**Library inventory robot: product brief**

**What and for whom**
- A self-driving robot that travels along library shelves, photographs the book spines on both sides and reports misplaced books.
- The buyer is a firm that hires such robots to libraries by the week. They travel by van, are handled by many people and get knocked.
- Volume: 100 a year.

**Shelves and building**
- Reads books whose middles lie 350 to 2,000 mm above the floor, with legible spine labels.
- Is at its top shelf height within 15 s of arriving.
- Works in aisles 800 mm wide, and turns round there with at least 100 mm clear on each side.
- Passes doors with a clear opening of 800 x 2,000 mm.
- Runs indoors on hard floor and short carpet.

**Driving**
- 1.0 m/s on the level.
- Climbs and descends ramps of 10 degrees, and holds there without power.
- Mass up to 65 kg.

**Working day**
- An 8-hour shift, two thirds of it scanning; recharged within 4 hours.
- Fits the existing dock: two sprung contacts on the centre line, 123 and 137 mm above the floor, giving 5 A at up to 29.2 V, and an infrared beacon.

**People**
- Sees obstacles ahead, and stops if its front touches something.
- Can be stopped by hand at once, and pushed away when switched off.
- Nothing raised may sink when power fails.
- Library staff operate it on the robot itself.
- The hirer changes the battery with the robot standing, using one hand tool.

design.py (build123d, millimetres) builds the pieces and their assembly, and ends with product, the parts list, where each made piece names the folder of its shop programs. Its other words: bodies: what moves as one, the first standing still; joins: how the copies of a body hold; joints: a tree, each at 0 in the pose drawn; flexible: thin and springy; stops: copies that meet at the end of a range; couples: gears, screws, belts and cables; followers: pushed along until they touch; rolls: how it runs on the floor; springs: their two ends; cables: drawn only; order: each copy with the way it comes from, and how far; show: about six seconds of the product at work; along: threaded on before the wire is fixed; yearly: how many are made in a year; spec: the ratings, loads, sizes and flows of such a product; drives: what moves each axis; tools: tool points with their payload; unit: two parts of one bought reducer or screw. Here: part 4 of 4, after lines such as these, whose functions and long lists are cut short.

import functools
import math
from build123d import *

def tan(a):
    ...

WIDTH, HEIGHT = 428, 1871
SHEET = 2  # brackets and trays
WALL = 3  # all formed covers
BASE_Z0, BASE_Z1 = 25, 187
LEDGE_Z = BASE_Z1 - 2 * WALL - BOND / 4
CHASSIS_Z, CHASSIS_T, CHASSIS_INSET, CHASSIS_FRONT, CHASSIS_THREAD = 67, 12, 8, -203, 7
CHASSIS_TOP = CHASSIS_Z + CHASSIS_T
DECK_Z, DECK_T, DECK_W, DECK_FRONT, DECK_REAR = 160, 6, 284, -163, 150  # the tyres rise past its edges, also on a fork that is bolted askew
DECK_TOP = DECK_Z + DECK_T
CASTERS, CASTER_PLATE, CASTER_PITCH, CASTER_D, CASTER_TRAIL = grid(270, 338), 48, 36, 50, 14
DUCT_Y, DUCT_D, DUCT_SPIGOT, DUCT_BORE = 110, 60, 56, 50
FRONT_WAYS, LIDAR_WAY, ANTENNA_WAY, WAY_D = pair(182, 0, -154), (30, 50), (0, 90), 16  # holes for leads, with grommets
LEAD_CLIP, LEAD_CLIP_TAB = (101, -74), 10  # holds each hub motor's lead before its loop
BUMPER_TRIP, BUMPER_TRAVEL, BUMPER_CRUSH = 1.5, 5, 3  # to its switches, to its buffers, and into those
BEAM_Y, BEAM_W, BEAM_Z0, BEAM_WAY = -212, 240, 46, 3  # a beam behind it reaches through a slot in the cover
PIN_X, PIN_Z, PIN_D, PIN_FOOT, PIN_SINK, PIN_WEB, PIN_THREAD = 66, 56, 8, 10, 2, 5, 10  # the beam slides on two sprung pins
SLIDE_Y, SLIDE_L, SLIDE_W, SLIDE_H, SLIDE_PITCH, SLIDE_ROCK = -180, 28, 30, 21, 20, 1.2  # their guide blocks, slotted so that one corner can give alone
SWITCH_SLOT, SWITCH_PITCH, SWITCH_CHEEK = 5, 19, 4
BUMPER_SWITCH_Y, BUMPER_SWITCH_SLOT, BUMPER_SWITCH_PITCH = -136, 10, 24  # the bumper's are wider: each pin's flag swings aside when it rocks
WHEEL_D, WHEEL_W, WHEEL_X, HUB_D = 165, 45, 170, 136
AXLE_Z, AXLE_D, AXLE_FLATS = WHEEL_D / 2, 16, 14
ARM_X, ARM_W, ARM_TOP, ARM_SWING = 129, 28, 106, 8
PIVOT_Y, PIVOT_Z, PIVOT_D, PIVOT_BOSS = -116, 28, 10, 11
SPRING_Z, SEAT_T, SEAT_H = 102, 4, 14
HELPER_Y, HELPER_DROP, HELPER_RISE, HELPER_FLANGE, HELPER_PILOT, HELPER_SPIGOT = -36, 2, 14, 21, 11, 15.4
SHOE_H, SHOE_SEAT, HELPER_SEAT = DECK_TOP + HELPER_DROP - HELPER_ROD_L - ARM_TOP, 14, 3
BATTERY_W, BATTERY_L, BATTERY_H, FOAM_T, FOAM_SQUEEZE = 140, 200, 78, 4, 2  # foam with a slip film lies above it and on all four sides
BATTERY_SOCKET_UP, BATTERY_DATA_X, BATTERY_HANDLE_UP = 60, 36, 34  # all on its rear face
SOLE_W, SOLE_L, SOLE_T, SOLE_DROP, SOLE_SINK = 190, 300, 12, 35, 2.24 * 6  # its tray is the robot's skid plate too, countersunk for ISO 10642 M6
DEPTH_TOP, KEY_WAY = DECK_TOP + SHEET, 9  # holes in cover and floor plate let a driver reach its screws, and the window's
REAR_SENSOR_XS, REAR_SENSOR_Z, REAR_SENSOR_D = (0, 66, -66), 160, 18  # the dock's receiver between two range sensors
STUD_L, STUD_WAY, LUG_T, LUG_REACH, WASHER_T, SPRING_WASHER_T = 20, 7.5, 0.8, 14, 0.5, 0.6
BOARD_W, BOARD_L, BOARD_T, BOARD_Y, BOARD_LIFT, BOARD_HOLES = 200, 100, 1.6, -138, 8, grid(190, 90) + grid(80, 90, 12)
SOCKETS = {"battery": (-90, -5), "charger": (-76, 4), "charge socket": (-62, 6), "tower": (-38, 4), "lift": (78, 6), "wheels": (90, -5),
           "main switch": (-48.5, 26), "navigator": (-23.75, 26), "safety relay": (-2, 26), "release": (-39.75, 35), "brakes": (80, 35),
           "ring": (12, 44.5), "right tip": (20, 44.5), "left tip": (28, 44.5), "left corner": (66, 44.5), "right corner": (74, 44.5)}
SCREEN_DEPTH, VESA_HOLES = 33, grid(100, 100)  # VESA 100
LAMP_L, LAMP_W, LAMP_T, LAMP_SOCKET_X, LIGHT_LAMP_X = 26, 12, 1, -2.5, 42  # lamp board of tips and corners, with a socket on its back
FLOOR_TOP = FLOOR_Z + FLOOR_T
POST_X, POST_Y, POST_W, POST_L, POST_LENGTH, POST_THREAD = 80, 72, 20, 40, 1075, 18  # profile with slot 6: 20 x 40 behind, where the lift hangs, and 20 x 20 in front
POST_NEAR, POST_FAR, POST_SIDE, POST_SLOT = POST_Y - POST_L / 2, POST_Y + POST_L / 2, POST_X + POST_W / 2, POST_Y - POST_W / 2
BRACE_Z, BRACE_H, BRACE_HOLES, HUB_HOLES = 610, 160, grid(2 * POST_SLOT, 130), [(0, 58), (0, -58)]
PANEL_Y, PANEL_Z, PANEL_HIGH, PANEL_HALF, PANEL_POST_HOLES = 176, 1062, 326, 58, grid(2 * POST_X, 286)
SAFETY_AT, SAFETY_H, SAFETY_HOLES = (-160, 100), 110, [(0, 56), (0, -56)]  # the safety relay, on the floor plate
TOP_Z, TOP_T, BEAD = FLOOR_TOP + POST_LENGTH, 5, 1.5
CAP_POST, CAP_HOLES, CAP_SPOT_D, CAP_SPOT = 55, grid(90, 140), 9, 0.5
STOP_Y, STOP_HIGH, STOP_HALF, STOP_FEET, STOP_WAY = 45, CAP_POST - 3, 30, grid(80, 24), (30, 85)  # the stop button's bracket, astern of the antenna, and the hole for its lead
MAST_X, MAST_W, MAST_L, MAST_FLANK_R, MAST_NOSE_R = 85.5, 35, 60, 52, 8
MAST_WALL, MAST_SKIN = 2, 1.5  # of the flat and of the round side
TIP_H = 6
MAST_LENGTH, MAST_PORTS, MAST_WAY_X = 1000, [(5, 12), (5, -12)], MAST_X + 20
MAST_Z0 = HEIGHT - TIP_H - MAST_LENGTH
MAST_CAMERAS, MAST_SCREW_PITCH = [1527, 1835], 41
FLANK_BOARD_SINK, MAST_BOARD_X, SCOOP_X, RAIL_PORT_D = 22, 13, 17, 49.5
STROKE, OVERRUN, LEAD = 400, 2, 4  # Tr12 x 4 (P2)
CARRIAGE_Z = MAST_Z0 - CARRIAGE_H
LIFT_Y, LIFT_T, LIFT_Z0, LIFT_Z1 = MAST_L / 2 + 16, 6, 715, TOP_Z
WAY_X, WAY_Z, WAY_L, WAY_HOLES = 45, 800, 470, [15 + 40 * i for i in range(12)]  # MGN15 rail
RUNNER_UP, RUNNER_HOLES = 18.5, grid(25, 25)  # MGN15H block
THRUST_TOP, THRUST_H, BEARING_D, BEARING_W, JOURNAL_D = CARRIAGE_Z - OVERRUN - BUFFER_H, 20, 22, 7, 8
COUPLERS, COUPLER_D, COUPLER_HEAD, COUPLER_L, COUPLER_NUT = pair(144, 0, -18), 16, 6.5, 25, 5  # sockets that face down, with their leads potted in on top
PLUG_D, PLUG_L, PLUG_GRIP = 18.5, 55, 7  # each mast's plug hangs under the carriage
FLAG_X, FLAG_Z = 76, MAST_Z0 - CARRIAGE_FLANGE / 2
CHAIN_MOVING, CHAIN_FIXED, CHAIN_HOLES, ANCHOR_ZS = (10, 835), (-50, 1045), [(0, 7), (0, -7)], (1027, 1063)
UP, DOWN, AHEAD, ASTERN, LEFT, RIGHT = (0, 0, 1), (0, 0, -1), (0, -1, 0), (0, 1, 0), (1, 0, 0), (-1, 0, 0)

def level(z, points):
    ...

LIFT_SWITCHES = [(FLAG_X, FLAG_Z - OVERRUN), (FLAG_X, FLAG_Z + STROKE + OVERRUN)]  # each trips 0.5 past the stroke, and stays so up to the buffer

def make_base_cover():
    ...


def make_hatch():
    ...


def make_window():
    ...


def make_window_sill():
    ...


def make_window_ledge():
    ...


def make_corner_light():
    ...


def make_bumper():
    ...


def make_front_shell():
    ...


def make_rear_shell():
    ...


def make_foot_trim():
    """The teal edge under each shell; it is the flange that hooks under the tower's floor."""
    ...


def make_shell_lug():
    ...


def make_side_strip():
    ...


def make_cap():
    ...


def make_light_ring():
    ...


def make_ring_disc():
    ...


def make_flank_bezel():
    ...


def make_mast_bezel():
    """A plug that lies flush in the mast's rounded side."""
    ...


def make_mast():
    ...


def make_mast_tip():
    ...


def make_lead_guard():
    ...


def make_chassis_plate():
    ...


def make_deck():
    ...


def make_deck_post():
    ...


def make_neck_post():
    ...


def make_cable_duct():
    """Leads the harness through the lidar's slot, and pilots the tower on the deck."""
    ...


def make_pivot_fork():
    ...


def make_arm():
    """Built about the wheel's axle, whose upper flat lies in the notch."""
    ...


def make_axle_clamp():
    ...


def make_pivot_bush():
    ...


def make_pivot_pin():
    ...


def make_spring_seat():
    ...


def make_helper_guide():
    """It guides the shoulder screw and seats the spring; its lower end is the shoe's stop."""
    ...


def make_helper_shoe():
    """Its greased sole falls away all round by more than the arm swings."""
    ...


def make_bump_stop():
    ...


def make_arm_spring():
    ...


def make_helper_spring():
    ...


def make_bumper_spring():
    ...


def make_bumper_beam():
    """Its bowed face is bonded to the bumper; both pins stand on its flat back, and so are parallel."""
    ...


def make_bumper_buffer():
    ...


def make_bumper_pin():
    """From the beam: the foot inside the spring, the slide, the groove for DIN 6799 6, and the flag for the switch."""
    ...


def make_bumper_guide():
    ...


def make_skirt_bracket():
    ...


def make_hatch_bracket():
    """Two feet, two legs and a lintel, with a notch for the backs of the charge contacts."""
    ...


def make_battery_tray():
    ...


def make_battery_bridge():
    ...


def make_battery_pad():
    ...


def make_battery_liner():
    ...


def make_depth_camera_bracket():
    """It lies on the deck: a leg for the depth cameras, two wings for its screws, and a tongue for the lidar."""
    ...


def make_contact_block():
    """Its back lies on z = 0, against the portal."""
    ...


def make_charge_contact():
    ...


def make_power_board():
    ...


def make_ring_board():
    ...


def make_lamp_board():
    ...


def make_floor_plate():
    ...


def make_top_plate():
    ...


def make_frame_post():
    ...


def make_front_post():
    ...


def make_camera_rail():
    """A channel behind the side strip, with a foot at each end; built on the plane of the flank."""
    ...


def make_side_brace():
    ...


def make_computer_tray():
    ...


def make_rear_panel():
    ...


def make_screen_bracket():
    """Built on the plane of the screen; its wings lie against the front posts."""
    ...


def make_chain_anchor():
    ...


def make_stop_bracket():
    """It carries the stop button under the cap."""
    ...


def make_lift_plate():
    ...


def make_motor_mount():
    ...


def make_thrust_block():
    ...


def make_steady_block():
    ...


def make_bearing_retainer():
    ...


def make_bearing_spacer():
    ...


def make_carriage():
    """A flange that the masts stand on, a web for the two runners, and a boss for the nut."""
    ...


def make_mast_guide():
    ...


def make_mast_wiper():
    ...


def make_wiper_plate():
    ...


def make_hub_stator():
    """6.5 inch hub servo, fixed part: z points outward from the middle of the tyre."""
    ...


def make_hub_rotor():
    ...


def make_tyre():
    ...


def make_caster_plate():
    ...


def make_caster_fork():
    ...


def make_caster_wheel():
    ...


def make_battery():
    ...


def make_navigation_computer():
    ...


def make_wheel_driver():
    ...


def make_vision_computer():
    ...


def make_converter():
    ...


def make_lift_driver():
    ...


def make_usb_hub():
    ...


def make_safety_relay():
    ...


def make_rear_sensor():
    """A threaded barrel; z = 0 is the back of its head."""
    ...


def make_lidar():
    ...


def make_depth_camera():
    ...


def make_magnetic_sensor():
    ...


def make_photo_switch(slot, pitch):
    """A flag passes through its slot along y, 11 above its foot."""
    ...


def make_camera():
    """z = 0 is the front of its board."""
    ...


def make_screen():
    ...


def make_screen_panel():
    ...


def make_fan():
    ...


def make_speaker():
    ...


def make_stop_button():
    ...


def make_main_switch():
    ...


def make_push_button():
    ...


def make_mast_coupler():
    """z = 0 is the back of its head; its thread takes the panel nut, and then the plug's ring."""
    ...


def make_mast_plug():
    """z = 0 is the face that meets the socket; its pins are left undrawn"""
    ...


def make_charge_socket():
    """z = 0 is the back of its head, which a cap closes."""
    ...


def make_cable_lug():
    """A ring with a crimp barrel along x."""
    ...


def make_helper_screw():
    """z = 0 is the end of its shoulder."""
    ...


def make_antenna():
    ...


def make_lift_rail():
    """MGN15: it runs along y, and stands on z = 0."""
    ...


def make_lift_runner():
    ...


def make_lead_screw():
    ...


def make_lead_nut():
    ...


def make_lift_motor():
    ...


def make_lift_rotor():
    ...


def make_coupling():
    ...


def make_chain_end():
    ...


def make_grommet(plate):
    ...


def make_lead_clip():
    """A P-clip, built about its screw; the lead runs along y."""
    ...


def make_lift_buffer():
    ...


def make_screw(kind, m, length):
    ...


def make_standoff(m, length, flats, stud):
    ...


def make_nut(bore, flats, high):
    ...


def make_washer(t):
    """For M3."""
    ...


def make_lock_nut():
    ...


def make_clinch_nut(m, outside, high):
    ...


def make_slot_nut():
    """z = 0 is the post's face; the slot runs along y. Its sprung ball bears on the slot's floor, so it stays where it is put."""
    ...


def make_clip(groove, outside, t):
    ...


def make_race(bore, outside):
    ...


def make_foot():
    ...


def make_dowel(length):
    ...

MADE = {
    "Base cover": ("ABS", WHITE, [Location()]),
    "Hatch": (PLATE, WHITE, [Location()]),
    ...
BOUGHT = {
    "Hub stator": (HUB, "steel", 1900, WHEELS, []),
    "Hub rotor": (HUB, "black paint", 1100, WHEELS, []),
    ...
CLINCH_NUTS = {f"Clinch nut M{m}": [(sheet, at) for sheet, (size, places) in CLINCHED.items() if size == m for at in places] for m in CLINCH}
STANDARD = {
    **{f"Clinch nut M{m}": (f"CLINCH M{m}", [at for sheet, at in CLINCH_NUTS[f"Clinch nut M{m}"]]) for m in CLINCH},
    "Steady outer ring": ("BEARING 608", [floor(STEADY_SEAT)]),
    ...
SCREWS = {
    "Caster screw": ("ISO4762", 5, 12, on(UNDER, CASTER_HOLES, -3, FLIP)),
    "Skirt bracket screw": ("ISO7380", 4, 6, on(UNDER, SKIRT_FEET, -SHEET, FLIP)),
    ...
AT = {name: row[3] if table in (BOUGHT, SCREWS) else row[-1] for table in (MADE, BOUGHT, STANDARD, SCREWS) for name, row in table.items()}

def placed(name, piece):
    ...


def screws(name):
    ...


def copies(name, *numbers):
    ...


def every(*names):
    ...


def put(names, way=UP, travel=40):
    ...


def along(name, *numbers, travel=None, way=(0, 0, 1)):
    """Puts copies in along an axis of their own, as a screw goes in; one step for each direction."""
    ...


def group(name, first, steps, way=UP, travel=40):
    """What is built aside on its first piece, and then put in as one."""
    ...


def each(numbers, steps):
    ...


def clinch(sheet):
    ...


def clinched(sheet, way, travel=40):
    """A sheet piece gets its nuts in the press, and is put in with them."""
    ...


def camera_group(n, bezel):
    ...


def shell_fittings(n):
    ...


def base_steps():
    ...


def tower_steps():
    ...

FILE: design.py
def fitting_steps():
    """Sensors, window, power board, navigation computer, battery and hatch go in under the finished tower, the way that they come out for service."""
    return [
        *group("front sensors", ["Depth camera bracket-1"], [*along("Depth camera", travel=10), *along("Depth camera screw"), *put("Lidar"), *along("Lidar screw")], AHEAD, 150),
        *along("Depth bracket screw", travel=65),
        *group("window", ["Window-1"], put("Window ledge", DOWN, 10), AHEAD, 90), *along("Window screw", travel=50),
        *put("Navigation computer", AHEAD, 290), *along("Navigator screw", travel=60), *put("Board standoff"), *put("Power board"), *along("Board screw", travel=50),
        *each(range(1, 9), lambda n: camera_group(n, f"Flank bezel-{n}") + along("Flank bezel screw", 2 * n - 1, 2 * n)),
        *clinched("Computer tray-1", ASTERN), *along("Tray screw"), *put(every("Vision computer", "Converter", "Lift driver"), ASTERN), *along("Tower unit screw"),
        *group("rear panel", ["Rear panel-1"], [
            *clinch("Rear panel-1"), *put(every("Main switch", "Reset button", "Release button"), ASTERN, 45), *put(copies("Panel nut", 1, 2, 3), AHEAD, 45),
            *put(every("Fan", "Speaker"), AHEAD), *along("Fan screw"), *along("Speaker screw")], ASTERN),
        *along("Panel screw"),
        *group("screen", ["Screen-1", "Screen panel-1"], along("Screen bracket", travel=10, way=DOWN) + along("Screen screw"), AHEAD), *along("Wing screw"),
        *group("front shell", ["Front shell-1"], [
            *shell_fittings(1),
            *group("light ring", ["Light ring-1"], put("Ring disc", AHEAD, 20) + put("Ring board", ASTERN, 10) + along("Ring screw"), ASTERN, 20)], AHEAD, 230),
        *group("rear shell", ["Rear shell-1"], shell_fittings(2), ASTERN, 230), *along("Lug screw"),
        *along("Side strip", travel=10), *along("Strip screw"),
        *put("Cap", UP, 580), *along("Cap screw"),
        *each((1, 2), lambda n: group(f"tip {n}", [f"Mast tip-{n}"], put([f"Lamp board-{n + 2}"], DOWN, 10), UP, 15)),
        *put("Battery", ASTERN, 340), *group("hatch", ["Hatch-1"], along("Battery liner", 4, travel=10), ASTERN, 130), *along("Hatch screw")]


DRIVEN = [(1, "left", 1), (2, "right", -1)]

# ---------------------------------------------------------------- harness
# The plugs on the leads, and the ties that hold the long runs to the frame, are left undrawn

CHAIN_Y, CHAIN_D, CHAIN_LANE, CHAIN_END_HALF, CHAIN_LOOP_Z = -40, 14, 3.5, 14, 785
NAVIGATOR_Z, DRIVER_Z = FLOOR_TOP + 18, CHASSIS_TOP + 15.5  # their sockets
# Above the floor plate the leads run astern on both sides of the navigation computer, which stays free to lift out
THIN_LANE, THICK_LANE, LOW_LANE, TOP_LANE = 250, 262, 276.5, 284  # heights: the first two outside the posts, to the duct; the others inside them, under the computer tray
HIGH_LANE, DECK_LANE = DECK_Z - 12, DECK_Z - 5  # heights at which the base's leads cross
PANEL_LANE = PANEL_Y - 60
HUB_X, HUB_Y, HUB_ZS, FLANK_LANE = POST_SIDE + SHEET + 12, 24, [BRACE_Z + up for up in (-36, -12, 12, 36)], 133


def run(d, corners, body="frame"):
    """Points and headings of a cable along straight runs, whose bends have a radius of 3.3 diameters."""
    line = [Vector(corner) for corner in corners]
    ways = [(b - a).normalized() for a, b in zip(line, line[1:])]
    points = [(line[0], ways[0])]
    for corner, before, after in zip(line[1:], ways, ways[1:]):
        reach = 3.3 * d * tan(before.get_angle(after) / 2)
        points += [(corner - before * reach, before), (corner + after * reach, after)]
    return [[body, [round(v, 1) for v in spot], [round(v, 3) for v in way]] for spot, way in points + [(line[-1], ways[-1])]]


def lead(d, *corners, body="frame", then=(), finish="black rubber"):
    """A cable on one body; it hangs free from its last corner to the run that follows on another."""
    return {"d": d, "finish": finish, "through": run(d, corners, body) + list(then)}


def sided(side, *corners):
    return [(side * x, y, z) for x, y, z in corners]


def spot_on(name, n, *where):
    return tuple((AT[name][n - 1] * Pos(*where)).position)


def out_of(name, where, way, reach, n=1):
    """From a socket of a unit straight out along way."""
    plug = Vector(spot_on(name, n, *where))
    return [tuple(plug), tuple(plug + Vector(way) * reach)]


def board(name, high, aside=0):
    x, y = SOCKETS[name]
    return out_of("Power board", (x, y + aside, BOARD_T), UP, high - FLOOR_TOP - BOARD_LIFT - BOARD_T)


def down_duct(lane, high, x, y, low):
    """Astern along a lane, in behind the posts, and down the duct at x, y from its middle."""
    return [(lane, DUCT_Y + y, high), (x, DUCT_Y + y, high), (x, DUCT_Y + y, low)]


def board_to_base(name, d, lane, x, y, low, aside=0):
    high = THICK_LANE if d > 4 else THIN_LANE
    return [*board(name, high + 3 * d - aside, aside), (lane, -POST_Y - 4, high), *down_duct(lane, high, x, y, low)]


def navigator_to_base(side, port, low):
    """From a socket in the navigation computer's flank; port 0 is the hindmost."""
    y, lane = 40 - 20 * port, side * (97 + 5 * port)
    return [(side * 53, y, NAVIGATOR_Z), (lane, y, NAVIGATOR_Z), *down_duct(lane, NAVIGATOR_Z, side * 18, 5 * port - 11, low)]


def navigator_front(x, reach):
    return out_of("Navigation computer", (-61, -x, 18), AHEAD, reach)


def wheel_driver(side, y, reach):
    return out_of("Wheel driver", (side * 67, y, 15.5), (side, 0, 0), reach)


def computer(x, way, reach):
    return out_of("Vision computer", (-x, 68 * way[2], 25), way, reach)


def converter(x, way, reach):
    return out_of("Converter", (-x, 35 * way[2], 16), way, reach)


def lift_driver(x, reach):
    return out_of("Lift driver", (-x, 41.5, 17), UP, reach)


def hub(side, port, y):
    return sided(side, (HUB_X, math.copysign(HUB_Y, y), HUB_ZS[port]), (HUB_X, y, HUB_ZS[port]))


def round_posts(side, port=-18, out=0):
    """From beside the battery, outside the deck's front post, down to the wheel driver."""
    plug, corner = wheel_driver(side, port, 57 + out)
    return [*sided(side, (72 + out, -30 + out / 2, HIGH_LANE), (124 + out, -62 + out / 2, HIGH_LANE)), (*corner[:2], HIGH_LANE), corner, plug]


def base_leads(n, name, side):
    """Hub motor, depth camera, bumper switch, magnetic sensor, range sensor and corner lamp of one side. Driver, camera and lamp are plugged through the window's opening."""
    eye, lamp, (way_x, way_y) = spot_on("Depth camera", n, side * 45, 0, 12.5), spot_on("Lamp board", n, LAMP_SOCKET_X, 0, 0), FRONT_WAYS[0]
    (clip_x, clip_y), clip_z, axle_end = LEAD_CLIP, CHASSIS_TOP + 4.5, ARM_X - ARM_W / 2
    down_way = lambda x, top, foot: [(way_x + x, way_y - 3, z) for z in (top, foot)]
    return [
        lead(6, *wheel_driver(side, 14, 45), *sided(side, (108, -104, DRIVER_Z), (clip_x, clip_y - 12, clip_z), (clip_x, -44, clip_z), (clip_x, -44, 112)),
             then=run(6, sided(side, (axle_end - 20, 0, 112), (axle_end - 20, 0, AXLE_Z), (axle_end, 0, AXLE_Z)), f"{name} arm")),
        lead(4, *navigator_to_base(side, 1, eye[2]), *sided(side, (60, -30, eye[2]), (112, -80, eye[2]), (112, *eye[1:])), eye),
        lead(3, wheel_driver(side, -2, 0)[0], *sided(side, *down_way(-2, DRIVER_Z, PIN_Z), (PIN_X + BUMPER_SWITCH_SLOT / 2 + SWITCH_CHEEK, BUMPER_SWITCH_Y, PIN_Z))),
        lead(3, *navigator_to_base(side, 2, 128), *sided(side, (68, -135, 118), *down_way(2, 118, CHASSIS_Z - 26)), *out_of("Magnetic sensor", (0, -10, 26), ASTERN, 16, n)[::-1]),
        lead(3, *navigator_to_base(side, 3, DECK_LANE - 2), (side * 60, 156, DECK_LANE - 2), *out_of("Range sensor", (0, 0, -24), AHEAD, 11, n)[::-1]),
        lead(2, *board_to_base(f"{name} corner", 2, 97.5 - 1.5 * side, side * 11.5, -9.5 - 1.5 * side, DECK_LANE),
             *sided(side, (11.5, 75, DECK_LANE), (88, 60, DECK_LANE), (88, -40, DECK_LANE), (154, -122, DECK_LANE)), (*lamp[:2], DECK_LANE), lamp)]


def hub_leads(side):
    """A hub's supply, its uplink, and the four cameras of its flank."""
    eyes = [spot_on("Camera", 4 * (side < 0) + k, 0, -9.5, -BOARD_T - 3) for k in (1, 2, 3, 4)]
    lane = side * FLANK_LANE
    camera = lambda k, port, y, *between: lead(4, *hub(side, port, y), (lane, y, HUB_ZS[port]), *[(lane, *spot) for spot in between], (lane, 0, eyes[k][2]), eyes[k])
    return [
        lead(4, *converter(side * 24, UP, 15), *sided(side, (126, 110, 570), (126, 70, HUB_ZS[3])), *hub(side, 3, 45)[::-1], finish="red rubber"),
        lead(4, *computer(side * 70, UP, 37), *sided(side, (140, 119, 500), (140, 70, HUB_ZS[2])), *hub(side, 2, 52)[::-1]),
        camera(0, 0, 40, (0, 500)), camera(1, 1, 40), camera(2, 0, -40, (-14, 640), (0, 800)), camera(3, 1, -52, (-52, 1100), (0, 1160))]


def mast_leads(name, side):
    """Two cameras and the tip's lamp: over the fixed end of the drag chain and through it to the coupler on the carriage; from the plug under it the mast's own leads go up."""
    (fixed_x, fixed_z), (moving_x, _), (coupler_x, coupler_y) = CHAIN_FIXED, CHAIN_MOVING, COUPLERS[0]
    plug, behind, socket, (low, high) = MAST_X + MAST_BOARD_X - BOARD_T - 1.7, MAST_X + 2 * MAST_WALL, MAST_X + SCOOP_X + LAMP_SOCKET_X, MAST_CAMERAS
    shift, over, plug_end = CHAIN_LANE * side, MAST_Z0 + 20 + 2 * side, MAST_Z0 - COUPLER_L + PLUG_GRIP - PLUG_L
    riser, arch, under = shift - 102, fixed_z + 40 - shift, plug_end - 18

    def through_chain(d, lane, start, *end):
        y = CHAIN_LANE * lane
        at_coupler = lambda *heights: sided(side, *[(coupler_x, coupler_y + y, z) for z in heights])
        return [
            lead(d, *start, (riser, CHAIN_Y + y, arch), (fixed_x - shift, CHAIN_Y + y, arch), (fixed_x - shift, CHAIN_Y + y, fixed_z - CHAIN_END_HALF),
                 then=run(d, [(moving_x + shift, CHAIN_Y + y, CHAIN_LOOP_Z), (moving_x + shift, CHAIN_Y + y, over), *at_coupler(over, MAST_Z0 + COUPLER_HEAD)], "masts")),
            lead(d, *at_coupler(plug_end, under), *sided(side, (MAST_WAY_X, y, under), (MAST_WAY_X, y, MAST_Z0 + 135), *end), body="masts")]

    def from_hub(port, lane):
        y = CHAIN_Y + CHAIN_LANE * lane
        return hub(side, port, y) + ([(HUB_X, y, 703), (riser, y, 703)] if side > 0 else [(riser, y, 720)])

    lamp = [*board(f"{name} tip", 310), *[(x + shift, CHAIN_Y - CHAIN_LANE, z) for x, z in ((-60, 400), (-60, 680), (-102, 740))]]
    return [
        *through_chain(3, 1, from_hub(3, 1), (behind, 4, low - 100), (behind, 4, low + 60), (plug, 0, high - 80), (plug, 0, high - 12)),
        *through_chain(3, 0, from_hub(2, 0), (plug, 0, low - 100), (plug, 0, low - 12)),
        *through_chain(2, -1, lamp, (behind, -4, low - 100), (behind, -4, high + 12), (socket, 0, high + 22), (socket, 0, HEIGHT - TIP_H + 0.5))]


def switch_lead(n):
    (plug, corner), x, z = lift_driver(29 - 6 * n, 56 + 6 * n), 102 + 5 * n, LIFT_SWITCHES[n][1]
    return lead(3, plug, corner, (x, *corner[1:]), (x, LIFT_Y - 2, corner[2]), (x, LIFT_Y - 2, z), (FLAG_X + 13, LIFT_Y - 2, z))


def button_lead(name, lane, *start):
    """Up behind the computers, and inside the rear panel to the back of a button."""
    plug, corner = out_of(name, (0, 0, -40), AHEAD, PANEL_Y - 40 - PANEL_LANE)
    return lead(4, *start, (*start[-1][:2], 740), (lane, PANEL_LANE, 840), corner, plug)


def stop_lead():
    """Up behind the computers and through the top plate to the side of the stop button."""
    start, plug = spot_on("Safety relay", 1, 0, 42, SAFETY_H + 6), spot_on("Stop button", 1, 6, 8, -30)
    return lead(4, start, (*start[:2], 740), (-12, PANEL_LANE, 840), (-12, PANEL_LANE, 1170), (*STOP_WAY, 1260), (*STOP_WAY, plug[2]), plug)


def charge_lead(n, side):
    """From the lug on a contact's stud."""
    lug, corner = out_of("Cable lug", (LUG_REACH, 0, 2.2), RIGHT, 12, n)
    return lead(3, *board_to_base("charger", 3, -103 - 2 * side, -11.5, 10 + 2 * side, lug[2], -2.5 * side), (corner[0], 170, lug[2]), corner, lug, finish="red rubber" if side > 0 else "black rubber")


def astern(name, lane, high, y):
    """From a socket of the power board, inside the posts and under the computer tray."""
    plug, corner = board(name, high)
    return [plug, corner, (lane, max(corner[1] + 30, -POST_Y - 30 * (corner[0] < -30)), high), (lane, y, high)]


def to_screen(side):
    return [(side * 10, -125, 1032), spot_on("Screen", 1, side * 10, 0, -SCREEN_DEPTH - 4)]


# Rails
#   25.6 V, 30 A  battery -> fuse F1 -> main relay K1; the dock charges at 5 A through D3, and a hand charger through D7 at the socket beside the contacts, also with the robot off
#   25.6 V, 20 A  drives, behind K2 and K3 in series (two poles of 35 A each): wheel driver 12.5 A (30 A peak, XT60, 4 mm2), lift driver 3 A (VH, 1 mm2);
#                 K4 and R1 charge their capacitors from behind K2, and K3 closes when they stand over 17.8 V; if they don't come up, the slow fuse F7 saves R1
#   25.6 V, 3 A   navigation computer (XH); converter and vision computer (XT30, 1 mm2); they stay on at a stop
#   25.6 V, 3 A   safety relay, and through its outputs the coils of K2, K3 and K4 and both brakes
#   12 V, 5 A     converter: both hubs, screen and fan
#   5 V, 2 A      U1 on the power board: ring, corner and tip lamps, 0.3 A
# On and off
#   the main switch is turned past on to start, and K1 then holds itself. It drops when the switch is turned off, when the navigation computer calls OFF in the dock or at a tenth of the charge,
#   or when the battery has fallen to 23.7 V; the board then draws 44 uA, so the reserve keeps for months
# Stop
#   each contact of the stop button is one channel of the safety relay. Its instant output tells the navigation computer, drops the lift driver's enable signal and makes the wheel driver ramp down;
#   1 s later its two delayed outputs drop K2, K3 and K4 and close the brakes. It starts again only on the reset button, and only if the potential-free break contacts of all three have closed
#   the release button opens both brakes while it is held, from ahead of K1: also at a stop, and with the robot off; a flat pack is first put on the hand charger
#   the only sockets on the power board that take each other's plugs are those of the lamps
# Drivers and inputs
#   hub motors with Hall sensors, encoders and brakes: wheel driver, one hybrid lead each; CAN to the navigation computer; bumper switches: its quick-stop inputs, which give them 5 V
#   lift motor with encoder, and both lift switches: lift driver; RS-485 to the vision computer; the lift needs no brake
#   lidar and depth cameras: USB of the navigation computer; magnetic sensors, range sensors and dock receiver: its inputs, which give them 5 V
#   charge, current and heat of the battery: RS-485 to the navigation computer, which also reads the voltage on the charge contacts and the charge socket
#   twelve shelf cameras: the hub of their side, those of the masts through the drag chain, a coupler and the plug under it; hubs, screen, speaker and antenna: vision computer
#   the two computers: Ethernet over the floor plate; the leads that come up the duct are plugged in behind the front shell
CABLES = [
    lead(8, *board_to_base("battery", 8, -102, -4.5, 6, HIGH_LANE), (0, 170, HIGH_LANE), *out_of("Battery", (0, BATTERY_L / 2 + 8, BATTERY_SOCKET_UP), ASTERN, 62)[::-1], finish="red rubber"),
    lead(3, *navigator_to_base(1, 4, 140), (BATTERY_DATA_X, 140, 140), *out_of("Battery", (BATTERY_DATA_X, BATTERY_L / 2 + 6, BATTERY_SOCKET_UP), ASTERN, 34)[::-1]),  # RS-485
    lead(8, *board_to_base("wheels", 8, 102, 4.5, 6, HIGH_LANE), (4.5, 20, HIGH_LANE), *round_posts(1), finish="red rubber"),
    lead(4, *board_to_base("brakes", 4, 104, -11.5, -3, HIGH_LANE), (-11.5, 70, HIGH_LANE), *round_posts(-1, -15), finish="red rubber"),  # and the quick stop
    lead(4, *navigator_to_base(-1, 0, HIGH_LANE), *round_posts(-1, -21, 8)),  # CAN
    charge_lead(2, 1), charge_lead(1, -1),
    lead(4, *board_to_base("charge socket", 4, -96, -11.5, 3, 144), (-50, 150, 144), *out_of("Charge socket", (0, 0, -16), AHEAD, 18)[::-1], finish="red rubber"),
    lead(3, *navigator_to_base(-1, 4, DECK_LANE - 2), (-4, 156, DECK_LANE - 2), *out_of("Dock receiver", (0, 0, -24), AHEAD, 11)[::-1]),
    lead(4, *navigator_to_base(1, 0, HIGH_LANE), (*LIDAR_WAY, HIGH_LANE), (*LIDAR_WAY, DEPTH_TOP + 7),  # a slack loop on the deck lets the lidar slide out
         *level(DEPTH_TOP + 7, [(-38, 50), (-38, 15), (38, 15), (38, -20), (-38, -20), (-38, -55)]), *out_of("Lidar", (0, 31, 7), ASTERN, 29)[::-1]),
    *[cable for n, name, side in DRIVEN for cable in base_leads(n, name, side) + hub_leads(side) + mast_leads(name, side)],
    lead(4, *board("navigator", 268), *navigator_front(-24, 18)[::-1], finish="red rubber"),  # and the signals of dock, charger, stop and switch-off
    lead(5, *navigator_front(24, 19), (24, -80, LOW_LANE), (56, -50, LOW_LANE), (56, 100, LOW_LANE), *computer(14, DOWN, 50.5)[::-1], finish="blue rubber"),  # Ethernet
    lead(5, *astern("tower", -65, TOP_LANE, 158), (-65, 158, 330), (-24, 158, 400), (-24, 158, 467), *converter(-24, DOWN, 18)[::-1], finish="red rubber"),
    lead(4, *converter(24, DOWN, 15), (24, 154, 470), (70, 154, 300), *computer(70, DOWN, 27)[::-1], finish="red rubber"),  # 25.6 V, looped through
    lead(5, *astern("lift", 64, LOW_LANE, 180), (34, 180, 560), (-30, 150, 690), *lift_driver(-30, 33.5)[::-1], finish="red rubber"),  # and the enable signal
    lead(6, *astern("safety relay", -63, LOW_LANE, SAFETY_AT[1] + 10), spot_on("Safety relay", 1, 14, 10, SAFETY_H / 2), finish="yellow rubber"),
    button_lead("Main switch", 0, *astern("main switch", -59.5, TOP_LANE, 172)),
    button_lead("Release button", 24, *astern("release", -54.5, TOP_LANE, 182)),
    stop_lead(),
    button_lead("Reset button", -24, spot_on("Safety relay", 1, 0, 30, SAFETY_H + 6)),
    lead(3, *board("ring", 300), (0, -165, 400), *out_of("Ring board", (0, 0, 0), ASTERN, 26)[::-1]),
    lead(6, *lift_driver(0, 57.5), (0, 68, 714), *out_of("Lift motor", (0, 35, -64), ASTERN, 33)[::-1]),
    lead(4, *computer(42, UP, 17), (46, 150, 480), (46, 150, 684), *lift_driver(37, 27.5)[::-1]),  # RS-485
    switch_lead(0), switch_lead(1),
    lead(CHAIN_D, *[(CHAIN_FIXED[0], CHAIN_Y, CHAIN_FIXED[1] - CHAIN_END_HALF - down) for down in (0, 10)], finish="black plastic",  # the drag chain's links
         then=run(CHAIN_D, [(CHAIN_MOVING[0], CHAIN_Y, z) for z in (CHAIN_LOOP_Z, CHAIN_MOVING[1] - CHAIN_END_HALF)], "masts")),
    lead(6, *computer(42, DOWN, 43), (56, 80, TOP_LANE), (56, -20, TOP_LANE), (42, -125, 450), *to_screen(1)),  # video and touch
    lead(4, *converter(-8, UP, 15), (-8, 148, 570), (-49.5, 166, 500), (-49.5, 166, TOP_LANE), (-49.5, -10, TOP_LANE), (-42, -125, 450), *to_screen(-1), finish="red rubber"),
    lead(3, *converter(8, UP, 13), (8, 140, 568), (24, 162, 700), (44, 169, 900), *out_of("Fan", (-30, 0, 5), LEFT, 14)[::-1], finish="red rubber"),
    lead(3, *computer(-42, UP, 17), (-42, 148, 480), (-42, 148, 720), (-42, 135, 860), (0, 135, 900), *out_of("Speaker", (0, 0, 24), AHEAD, 15)[::-1]),
    lead(3, *computer(-70, DOWN, 22), (-70, 156, 305), (-70, 156, 720), (-35, 100, 800), (-35, 100, 1200), (*ANTENNA_WAY, 1260), *out_of("Antenna", (0, 27, 7), ASTERN, ANTENNA_WAY[1] - 27)[::-1]),
]

if __name__ == "__main__":
    assembly = Compound(children=[
        AT["Base cover"][0] * make_base_cover(),  # Base cover-1
        AT["Hatch"][0] * make_hatch(),  # Hatch-1
        AT["Window"][0] * make_window(),  # Window-1
        AT["Window sill"][0] * make_window_sill(),  # Window sill-1
        AT["Window ledge"][0] * make_window_ledge(),  # Window ledge-1
        *placed("Corner light", make_corner_light()),  # Corner light
        AT["Bumper"][0] * make_bumper(),  # Bumper-1
        AT["Front shell"][0] * make_front_shell(),  # Front shell-1
        AT["Rear shell"][0] * make_rear_shell(),  # Rear shell-1
        *placed("Foot trim", make_foot_trim()),  # Foot trim
        *placed("Shell lug", make_shell_lug()),  # Shell lug
        *placed("Side strip", make_side_strip()),  # Side strip
        AT["Cap"][0] * make_cap(),  # Cap-1
        AT["Light ring"][0] * make_light_ring(),  # Light ring-1
        AT["Ring disc"][0] * make_ring_disc(),  # Ring disc-1
        *placed("Flank bezel", make_flank_bezel()),  # Flank bezel
        *placed("Mast bezel", make_mast_bezel()),  # Mast bezel
        *placed("Mast", make_mast()),  # Mast
        *placed("Mast tip", make_mast_tip()),  # Mast tip
        AT["Chassis plate"][0] * make_chassis_plate(),  # Chassis plate-1
        AT["Deck"][0] * make_deck(),  # Deck-1
        *placed("Deck post", make_deck_post()),  # Deck post
        *placed("Neck post", make_neck_post()),  # Neck post
        AT["Cable duct"][0] * make_cable_duct(),  # Cable duct-1
        *placed("Pivot fork", make_pivot_fork()),  # Pivot fork
        *placed("Arm", make_arm()),  # Arm
        *placed("Axle clamp", make_axle_clamp()),  # Axle clamp
        *placed("Pivot bush", make_pivot_bush()),  # Pivot bush
        *placed("Pivot pin", make_pivot_pin()),  # Pivot pin
        *placed("Spring seat", make_spring_seat()),  # Spring seat
        *placed("Bump stop", make_bump_stop()),  # Bump stop
        *placed("Arm spring", make_arm_spring()),  # Arm spring
        AT["Bumper beam"][0] * make_bumper_beam(),  # Bumper beam-1
        *placed("Bumper buffer", make_bumper_buffer()),  # Bumper buffer
        *placed("Bumper pin", make_bumper_pin()),  # Bumper pin
        *placed("Bumper spring", make_bumper_spring()),  # Bumper spring
        *placed("Bumper guide", make_bumper_guide()),  # Bumper guide
        *placed("Skirt bracket", make_skirt_bracket()),  # Skirt bracket
        AT["Hatch bracket"][0] * make_hatch_bracket(),  # Hatch bracket-1
        AT["Battery tray"][0] * make_battery_tray(),  # Battery tray-1
        AT["Battery bridge"][0] * make_battery_bridge(),  # Battery bridge-1
        AT["Battery pad"][0] * make_battery_pad(),  # Battery pad-1
        *placed("Battery liner", make_battery_liner()),  # Battery liner

        AT["Depth camera bracket"][0] * make_depth_camera_bracket(),  # Depth camera bracket-1
        AT["Contact block"][0] * make_contact_block(),  # Contact block-1
        *placed("Charge contact", make_charge_contact()),  # Charge contact
        AT["Power board"][0] * make_power_board(),  # Power board-1
        AT["Ring board"][0] * make_ring_board(),  # Ring board-1
        *placed("Lamp board", make_lamp_board()),  # Lamp board
        AT["Floor plate"][0] * make_floor_plate(),  # Floor plate-1
        AT["Top plate"][0] * make_top_plate(),  # Top plate-1
        *placed("Frame post", make_frame_post()),  # Frame post
        *placed("Front post", make_front_post()),  # Front post
        *placed("Camera rail", make_camera_rail()),  # Camera rail
        *placed("Side brace", make_side_brace()),  # Side brace
        AT["Computer tray"][0] * make_computer_tray(),  # Computer tray-1
        AT["Rear panel"][0] * make_rear_panel(),  # Rear panel-1
        AT["Screen bracket"][0] * make_screen_bracket(),  # Screen bracket-1
        AT["Chain anchor"][0] * make_chain_anchor(),  # Chain anchor-1
        AT["Stop bracket"][0] * make_stop_bracket(),  # Stop bracket-1
        AT["Lift plate"][0] * make_lift_plate(),  # Lift plate-1
        AT["Motor mount"][0] * make_motor_mount(),  # Motor mount-1
        AT["Thrust block"][0] * make_thrust_block(),  # Thrust block-1
        AT["Steady block"][0] * make_steady_block(),  # Steady block-1
        AT["Bearing retainer"][0] * make_bearing_retainer(),  # Bearing retainer-1
        AT["Bearing spacer"][0] * make_bearing_spacer(),  # Bearing spacer-1
        AT["Carriage"][0] * make_carriage(),  # Carriage-1
        *placed("Mast guide", make_mast_guide()),  # Mast guide
        *placed("Mast wiper", make_mast_wiper()),  # Mast wiper
        *placed("Wiper plate", make_wiper_plate()),  # Wiper plate
        *placed("Helper guide", make_helper_guide()),  # Helper guide
        *placed("Helper shoe", make_helper_shoe()),  # Helper shoe
        *placed("Helper spring", make_helper_spring()),  # Helper spring
        *placed("Lead guard", make_lead_guard()),  # Lead guard
        *placed("Hub stator", make_hub_stator()),  # Hub stator
        *placed("Hub rotor", make_hub_rotor()),  # Hub rotor
        *placed("Tyre", make_tyre()),  # Tyre
        *placed("Caster plate", make_caster_plate()),  # Caster plate
        *placed("Caster fork", make_caster_fork()),  # Caster fork
        *placed("Caster wheel", make_caster_wheel()),  # Caster wheel
        AT["Battery"][0] * make_battery(),  # Battery-1
        AT["Navigation computer"][0] * make_navigation_computer(),  # Navigation computer-1
        AT["Wheel driver"][0] * make_wheel_driver(),  # Wheel driver-1
        AT["Safety relay"][0] * make_safety_relay(),  # Safety relay-1
        AT["Dock receiver"][0] * make_rear_sensor(),  # Dock receiver-1
        *placed("Range sensor", make_rear_sensor()),  # Range sensor
        *placed("Sensor nut", make_nut(REAR_SENSOR_D, 22, 4)),  # Sensor nut
        AT["Charge socket"][0] * make_charge_socket(),  # Charge socket-1
        *placed("Contact stud", make_standoff(3, STUD_L, 5.5, 5)),  # Contact stud
        *placed("Cable lug", make_cable_lug()),  # Cable lug
        *placed("Terminal washer", make_washer(SPRING_WASHER_T)),  # Terminal washer
        *placed("Helper screw", make_helper_screw()),  # Helper screw
        AT["Lidar"][0] * make_lidar(),  # Lidar-1
        *placed("Depth camera", make_depth_camera()),  # Depth camera
        *placed("Magnetic sensor", make_magnetic_sensor()),  # Magnetic sensor
        *placed("Bumper switch", make_photo_switch(BUMPER_SWITCH_SLOT, BUMPER_SWITCH_PITCH)),  # Bumper switch
        *placed("Photo switch", make_photo_switch(SWITCH_SLOT, SWITCH_PITCH)),  # Photo switch
        AT["Vision computer"][0] * make_vision_computer(),  # Vision computer-1
        AT["Converter"][0] * make_converter(),  # Converter-1
        AT["Lift driver"][0] * make_lift_driver(),  # Lift driver-1
        *placed("USB hub", make_usb_hub()),  # USB hub
        *placed("Camera", make_camera()),  # Camera
        AT["Screen"][0] * make_screen(),  # Screen-1
        AT["Screen panel"][0] * make_screen_panel(),  # Screen panel-1
        AT["Fan"][0] * make_fan(),  # Fan-1
        AT["Speaker"][0] * make_speaker(),  # Speaker-1
        AT["Stop button"][0] * make_stop_button(),  # Stop button-1
        AT["Main switch"][0] * make_main_switch(),  # Main switch-1
        AT["Reset button"][0] * make_push_button(),  # Reset button-1
        AT["Release button"][0] * make_push_button(),  # Release button-1
        *placed("Panel nut", make_nut(22, 27, 5)),  # Panel nut
        AT["Antenna"][0] * make_antenna(),  # Antenna-1
        *placed("Lift rail", make_lift_rail()),  # Lift rail
        *placed("Lift runner", make_lift_runner()),  # Lift runner
        AT["Lead screw"][0] * make_lead_screw(),  # Lead screw-1
        AT["Lead nut"][0] * make_lead_nut(),  # Lead nut-1
        AT["Lift motor"][0] * make_lift_motor(),  # Lift motor-1
        AT["Lift rotor"][0] * make_lift_rotor(),  # Lift rotor-1
        AT["Coupling"][0] * make_coupling(),  # Coupling-1
        *placed("Thrust outer ring", make_race(12.6, BEARING_D)),  # Thrust outer ring
        *placed("Thrust inner ring", make_race(JOURNAL_D, 12.5)),  # Thrust inner ring
        *placed("Chain end", make_chain_end()),  # Chain end
        *placed("Mast coupler", make_mast_coupler()),  # Mast coupler
        *placed("Mast plug", make_mast_plug()),  # Mast plug
        *placed("Coupler nut", make_nut(COUPLER_D, 19, COUPLER_NUT)),  # Coupler nut
        *placed("Chassis grommet", make_grommet(CHASSIS_T)),  # Chassis grommet
        *placed("Grommet", make_grommet(TOP_T)),  # Grommet
        AT["Deck grommet"][0] * make_grommet(DECK_T),  # Deck grommet-1
        *placed("Lead clip", make_lead_clip()),  # Lead clip
        *placed("Lift buffer", make_lift_buffer()),  # Lift buffer
        *placed("Board standoff", make_standoff(3, BOARD_LIFT, 5.5, 4)),  # Board standoff
        *placed("Tray standoff", make_standoff(6, SOLE_DROP, 10, 10)),  # Tray standoff
        *placed("Cover standoff", make_standoff(4, BASE_Z1 - WALL - DECK_TOP, 7, 6)),  # Cover standoff
        *placed("Window standoff", make_standoff(4, LEDGE_Z - DECK_TOP, 7, 6)),  # Window standoff
        *placed("Cap standoff", make_standoff(4, CAP_POST, 7, 5)),  # Cap standoff
        *placed("Slot nut", make_slot_nut()),  # Slot nut
        *placed("Bezel screw", make_screw("countersunk", 3, 12)),  # Bezel screw
        *placed("Clinch nut M3", make_clinch_nut(3, 6.3, 1.5)),  # Clinch nut M3
        *placed("Clinch nut M4", make_clinch_nut(4, 7.9, 2)),  # Clinch nut M4
        AT["Steady outer ring"][0] * make_race(13.1, BEARING_D),  # Steady outer ring-1
        AT["Steady inner ring"][0] * make_race(JOURNAL_D, 12.5),  # Steady inner ring-1
        AT["Lock nut"][0] * make_lock_nut(),  # Lock nut-1
        *placed("Pivot clip", make_clip(8, 16, 1)),  # Pivot clip
        *placed("Bumper clip", make_clip(6, 12, 0.7)),  # Bumper clip
        AT["Lead screw clip"][0] * make_clip(6, 12, 0.7),  # Lead screw clip-1
        AT["Lift flag"][0] * make_dowel(16),  # Lift flag-1
        *placed("Rail dowel", make_dowel(8)),  # Rail dowel
        *placed("Block dowel", make_dowel(12)),  # Block dowel
        *placed("Droop buffer", make_foot()),  # Droop buffer
        *placed("Bump buffer", make_foot()),  # Bump buffer
        *placed("Top buffer", make_foot()),  # Top buffer
        *placed("Contact washer", make_washer(WASHER_T)),  # Contact washer
        *screws("Caster screw"),  # Caster screw
        *screws("Skirt bracket screw"),  # Skirt bracket screw
        *screws("Skirt screw"),  # Skirt screw
        *screws("Hatch bracket screw"),  # Hatch bracket screw
        *screws("Hatch screw"),  # Hatch screw
        *screws("Lead clip screw"),  # Lead clip screw
        *screws("Sensor screw"),  # Sensor screw
        *screws("Bumper guide screw"),  # Bumper guide screw
        *screws("Bumper pin screw"),  # Bumper pin screw
        *screws("Contact screw"),  # Contact screw
        *screws("Terminal screw"),  # Terminal screw
        *screws("Contact block screw"),  # Contact block screw
        *screws("Fork screw"),  # Fork screw
        *screws("Axle screw"),  # Axle screw
        *screws("Bridge screw"),  # Bridge screw
        *screws("Battery screw"),  # Battery screw
        *screws("Base unit screw"),  # Base unit screw
        *screws("Navigator screw"),  # Navigator screw
        *screws("Board screw"),  # Board screw
        *screws("Post foot screw"),  # Post foot screw
        *screws("Deck screw"),  # Deck screw
        *screws("Neck screw"),  # Neck screw
        *screws("Tower screw"),  # Tower screw
        *screws("Seat screw"),  # Seat screw
        *screws("Lidar screw"),  # Lidar screw
        *screws("Depth camera screw"),  # Depth camera screw
        *screws("Depth bracket screw"),  # Depth bracket screw
        *screws("Cover screw"),  # Cover screw
        *screws("Window screw"),  # Window screw
        *screws("Floor screw"),  # Floor screw
        *screws("Top screw"),  # Top screw
        *screws("Lift plate screw"),  # Lift plate screw
        *screws("Anchor screw"),  # Anchor screw
        *screws("Brace screw"),  # Brace screw
        *screws("Tray screw"),  # Tray screw
        *screws("Panel screw"),  # Panel screw
        *screws("Wing screw"),  # Wing screw
        *screws("Lift rail screw"),  # Lift rail screw
        *screws("Lift switch screw"),  # Lift switch screw
        *screws("Block screw"),  # Block screw
        *screws("Retainer screw"),  # Retainer screw
        *screws("Lead nut screw"),  # Lead nut screw
        *screws("Runner screw"),  # Runner screw
        *screws("Motor screw"),  # Motor screw
        *screws("Coupling screw"),  # Coupling screw
        *screws("Chain end screw"),  # Chain end screw
        *screws("Mast screw"),  # Mast screw
        *screws("Mast guide screw"),  # Mast guide screw
        *screws("Camera rail screw"),  # Camera rail screw
        *screws("Camera screw"),  # Camera screw
        *screws("Flank bezel screw"),  # Flank bezel screw
        *screws("Safety relay screw"),  # Safety relay screw
        *screws("Hub screw"),  # Hub screw
        *screws("Tower unit screw"),  # Tower unit screw
        *screws("Fan screw"),  # Fan screw
        *screws("Speaker screw"),  # Speaker screw
        *screws("Screen screw"),  # Screen screw
        *screws("Ring screw"),  # Ring screw
        *screws("Lug screw"),  # Lug screw
        *screws("Strip screw"),  # Strip screw
        *screws("Cap screw"),  # Cap screw
        *screws("Stop bracket screw"),  # Stop bracket screw
    ])

product = {
    "name": "Library inventory robot with twin camera masts",
    "yearly": 100,
    "pieces": {
        **{name: {"folder": name.lower().replace(" ", "_"), "material": material, "finish": finish} for name, (material, finish, _) in MADE.items()},
        **{name: {"bought": what, "finish": finish, "grams": grams, **({"threads": tapped_holes} if tapped_holes else {}), **({"material": "rubber"} if "rubber" in finish else {})}
           for name, (what, finish, grams, _, tapped_holes) in BOUGHT.items()},
        **{name: {"bought": what, **({"flexible": True} if "DIN6799" in what else {})} for name, (what, _) in STANDARD.items()},
        **{name: {"bought": f"{kind} {'' if kind == 'TAPPING' else 'M'}{m}x{length}"} for name, (kind, m, length, _) in SCREWS.items()},
    },
    "bodies": {
        "frame": ["Chassis plate-1"],
        **{f"{side} arm": [f"Arm-{n}", f"Axle clamp-{n}", f"Hub stator-{n}", *copies("Pivot bush", 2 * n - 1, 2 * n), *copies("Axle screw", 2 * n - 1, 2 * n)] for n, side, _ in DRIVEN},
        **{f"{side} wheel": [f"Hub rotor-{n}", f"Tyre-{n}"] for n, side, _ in DRIVEN},
        **{f"{side} helper": [f"Helper shoe-{n}", f"Helper screw-{n}"] for n, side, _ in DRIVEN},
        **{f"caster {n}": [f"Caster fork-{n}"] for n in range(1, 5)},
        **{f"caster wheel {n}": [f"Caster wheel-{n}"] for n in range(1, 5)},
        "bumper": every("Bumper", "Bumper beam", "Bumper buffer", "Bumper pin", "Bumper pin screw", "Bumper clip"),
        "masts": every("Carriage", "Mast", "Mast tip", "Mast bezel", "Bezel screw", "Mast screw", "Lead nut", "Lead nut screw", "Lift runner", "Runner screw", "Lift flag", "Mast coupler", "Mast plug")
        + copies("Coupler nut", 1, 2) + copies("Camera", *range(9, 13)) + copies("Camera screw", *range(17, 25)) + copies("Lamp board", 3, 4) + ["Chain end-1"] + copies("Chain end screw", 1, 2),
        "lift screw": every("Lead screw", "Thrust inner ring", "Steady inner ring", "Bearing spacer", "Lock nut", "Lead screw clip", "Coupling", "Coupling screw", "Lift rotor"),
    },
    "joins": [
        ["Light ring-1", "Front shell-1", "glue"], ["Battery pad-1", "Battery bridge-1", "glue"], ["Antenna-1", "Top plate-1", "glue"],
        ["Window sill-1", "Base cover-1", "glue"], ["Window ledge-1", "Window-1", "glue"], ["Battery liner-4", "Hatch-1", "glue"],
        ["Bumper beam-1", "Bumper-1", "glue"], *[[liner, "Chassis plate-1", "glue"] for liner in copies("Battery liner", 1, 2, 3)],
        ["Foot trim-1", "Front shell-1", "glue"], ["Foot trim-2", "Rear shell-1", "glue"],
        *[[f"Shell lug-{n}", "Front shell-1" if n <= 6 else "Rear shell-1", "glue"] for n in range(1, 13)],
        *[[a, b, "glue"] for n in (1, 2) for a, b in (
            (f"Corner light-{n}", "Base cover-1"), (f"Lamp board-{n}", f"Corner light-{n}"), (f"Lamp board-{n + 2}", f"Mast tip-{n}"), (f"Mast tip-{n}", f"Mast-{n}"),
            (f"Bumper buffer-{n}", "Bumper beam-1"), (f"Droop buffer-{n}", "Chassis plate-1"), (f"Bump buffer-{n}", f"Bump stop-{n}"), (f"Top buffer-{n}", "Steady block-1"))],
        *[[guard, "Chassis plate-1", "glue"] for guard in copies("Lead guard")],
        *[[f"Pivot bush-{n}", f"Arm-{(n + 1) // 2}", "press"] for n in range(1, 5)],
        *[[f"{name}-{n}", sheet, "press"] for name, nuts in CLINCH_NUTS.items() for n, (sheet, _) in enumerate(nuts, 1)],
        ["Lift flag-1", "Carriage-1", "press"], *[[dowel, "Lift plate-1", "press"] for dowel in every("Rail dowel", "Block dowel")],
    ],
    "joints": [
        *[{"name": f"{side} arm", "type": "hinge", "on": "frame", "moves": f"{side} arm", "at": [x * ARM_X, PIVOT_Y, PIVOT_Z], "axis": list(LEFT), "range": [-ARM_SWING, ARM_SWING]} for _, side, x in DRIVEN],
        *[{"name": f"{side} wheel", "type": "hinge", "on": f"{side} arm", "moves": f"{side} wheel", "at": [x * WHEEL_X, 0, AXLE_Z], "axis": list(LEFT)} for _, side, x in DRIVEN],
        *[{"name": f"{side} helper", "type": "slide", "on": "frame", "moves": f"{side} helper", "at": [x * ARM_X, HELPER_Y, DECK_Z - 10], "axis": list(UP), "range": [-HELPER_DROP, HELPER_RISE]} for _, side, x in DRIVEN],
        *[{"name": f"caster {n}", "type": "hinge", "on": "frame", "moves": f"caster {n}", "at": [x, y, CHASSIS_Z - 9], "axis": list(UP)} for n, (x, y) in enumerate(CASTERS, 1)],
        *[{"name": f"caster wheel {n}", "type": "hinge", "on": f"caster {n}", "moves": f"caster wheel {n}", "at": [x, y + CASTER_TRAIL, CASTER_D / 2], "axis": list(LEFT)} for n, (x, y) in enumerate(CASTERS, 1)],
        # Struck at a corner, the bumper also rocks up to 2.5 degrees in its slotted guides and trips that side's switch alone
        {"name": "bumper", "type": "slide", "on": "frame", "moves": "bumper", "at": [PIN_X, SLIDE_Y + SLIDE_L / 2, PIN_Z], "axis": list(ASTERN), "range": [0, BUMPER_TRAVEL]},
        {"name": "lift", "type": "slide", "on": "frame", "moves": "masts", "at": [WAY_X, LIFT_Y - 8, CARRIAGE_Z + RUNNER_UP], "axis": list(UP), "range": [-OVERRUN, STROKE + OVERRUN]},
        {"name": "lift screw", "type": "hinge", "on": "frame", "moves": "lift screw", "at": [0, 0, THRUST_TOP - BEARING_W], "axis": list(UP)},
    ],
    "stops": [
        *[{"joint": f"{side} arm", "at": -ARM_SWING, "between": [f"Arm-{n}", f"Droop buffer-{n}"]} for n, side, _ in DRIVEN],
        *[{"joint": f"{side} arm", "at": ARM_SWING, "between": [f"Arm-{n}", f"Bump buffer-{n}"]} for n, side, _ in DRIVEN],
        *[{"joint": f"{side} helper", "at": -HELPER_DROP, "between": [f"Helper screw-{n}", "Deck-1"]} for n, side, _ in DRIVEN],
        *[{"joint": f"{side} helper", "at": HELPER_RISE, "between": [f"Helper shoe-{n}", f"Helper guide-{n}"]} for n, side, _ in DRIVEN],
        {"joint": "bumper", "at": 0, "between": ["Bumper clip-1", "Bumper guide-1"]},
        {"joint": "bumper", "at": BUMPER_TRAVEL, "between": ["Bumper buffer-1", "Chassis plate-1"]},
        {"joint": "lift", "at": -OVERRUN, "between": ["Carriage-1", "Lift buffer-1"]},
        {"joint": "lift", "at": STROKE + OVERRUN, "between": ["Carriage-1", "Top buffer-1"]},
    ],
    "couples": [{"follows": "lift screw", "drive": "lift", "ratio": -360 / LEAD, "between": ["Lead screw-1", "Lead nut-1"], "unit": True}],
    "followers": [{"joint": f"{side} helper", "between": [f"Helper shoe-{n}", f"Arm-{n}"], "toward": -1} for n, side, _ in DRIVEN],
    "springs": [
        *[{"copy": f"Arm spring-{n}", "from": ["frame", [x * ARM_X, 0, DECK_Z - SEAT_T]], "to": [f"{side} arm", [x * ARM_X, 0, SPRING_Z]]} for n, side, x in DRIVEN],
        *[{"copy": f"Helper spring-{n}", "from": ["frame", [x * ARM_X, HELPER_Y, DECK_Z - HELPER_SEAT]], "to": [f"{side} helper", [x * ARM_X, HELPER_Y, ARM_TOP + SHOE_SEAT]]} for n, side, x in DRIVEN],
        *[{"copy": f"Bumper spring-{n}", "from": ["frame", [x * PIN_X, SLIDE_Y, PIN_Z]], "to": ["bumper", [x * PIN_X, BEAM_Y, PIN_Z]]} for n, _, x in DRIVEN],
    ],
    "drives": [
        # 116 rpm on a 165 wheel is 1.0 m/s. Both wheels together pull 121 N; the 10 degree ramp asks 101, and 113 at the 0.2 m/s2 that the controller allows there
        # It takes ramps forward, at 0.3 m/s and with the masts down, and reverses only on the level, at 0.2 m/s
        *[{"joint": f"{side} wheel", "by": [f"Hub stator-{n}", f"Hub rotor-{n}"], "rated": 5, "peak": 12, "speed": 696, "brake": True} for n, side, _ in DRIVEN],
        {"joint": "lift", "by": ["Lift motor-1", "Lift rotor-1"], "rated": 300, "peak": 500, "speed": 40, "brake": False},
    ],
    "tools": [{"on": "Camera-10", "at": [MAST_X + MAST_W, 0, MAST_CAMERAS[1]], "payload_kg": 0}],  # it carries nothing but its own cameras
    # It also steers and turns on the spot, by running its wheels at different speeds
    "rolls": {"along": list(AHEAD), "wheels": [*[[f"{side} wheel", f"Tyre-{n}"] for n, side, _ in DRIVEN], *[[f"caster wheel {n}", f"Caster wheel-{n}"] for n in range(1, 5)]]},
    "cables": CABLES,
    "order": base_steps() + tower_steps() + fitting_steps(),
    "show": [
        {"light": True, "seconds": 0.4}, {"move": {"roll": 400}, "seconds": 1.2}, {"move": {"lift": STROKE}, "seconds": 1.6},
        {"move": {"roll": 1000}, "seconds": 1.8}, {"move": {"lift": 0}, "seconds": 1.4}],
    "spec": {
        "size": [WIDTH, 460, HEIGHT],
        "grams": 59400,
        # The units' names give their most. Scanning takes 60.5 W: computers 19, cameras in turn 6, dimmed screen 4, sensors 6, hubs, fan and lamps 4.5,
        # relays 5.5, brakes 4, drivers and converter 5.5, traction 6. Waiting takes 34.5 W. A shift scans for two thirds of its time, on 415 of the battery's 460 Wh
        "volts": 25.6, "watts": 52, "run_hours": 8,
        "mates": [["Screen bracket-1", "VESA 100"], ["Motor mount-1", "NEMA 23"]],
    },
}
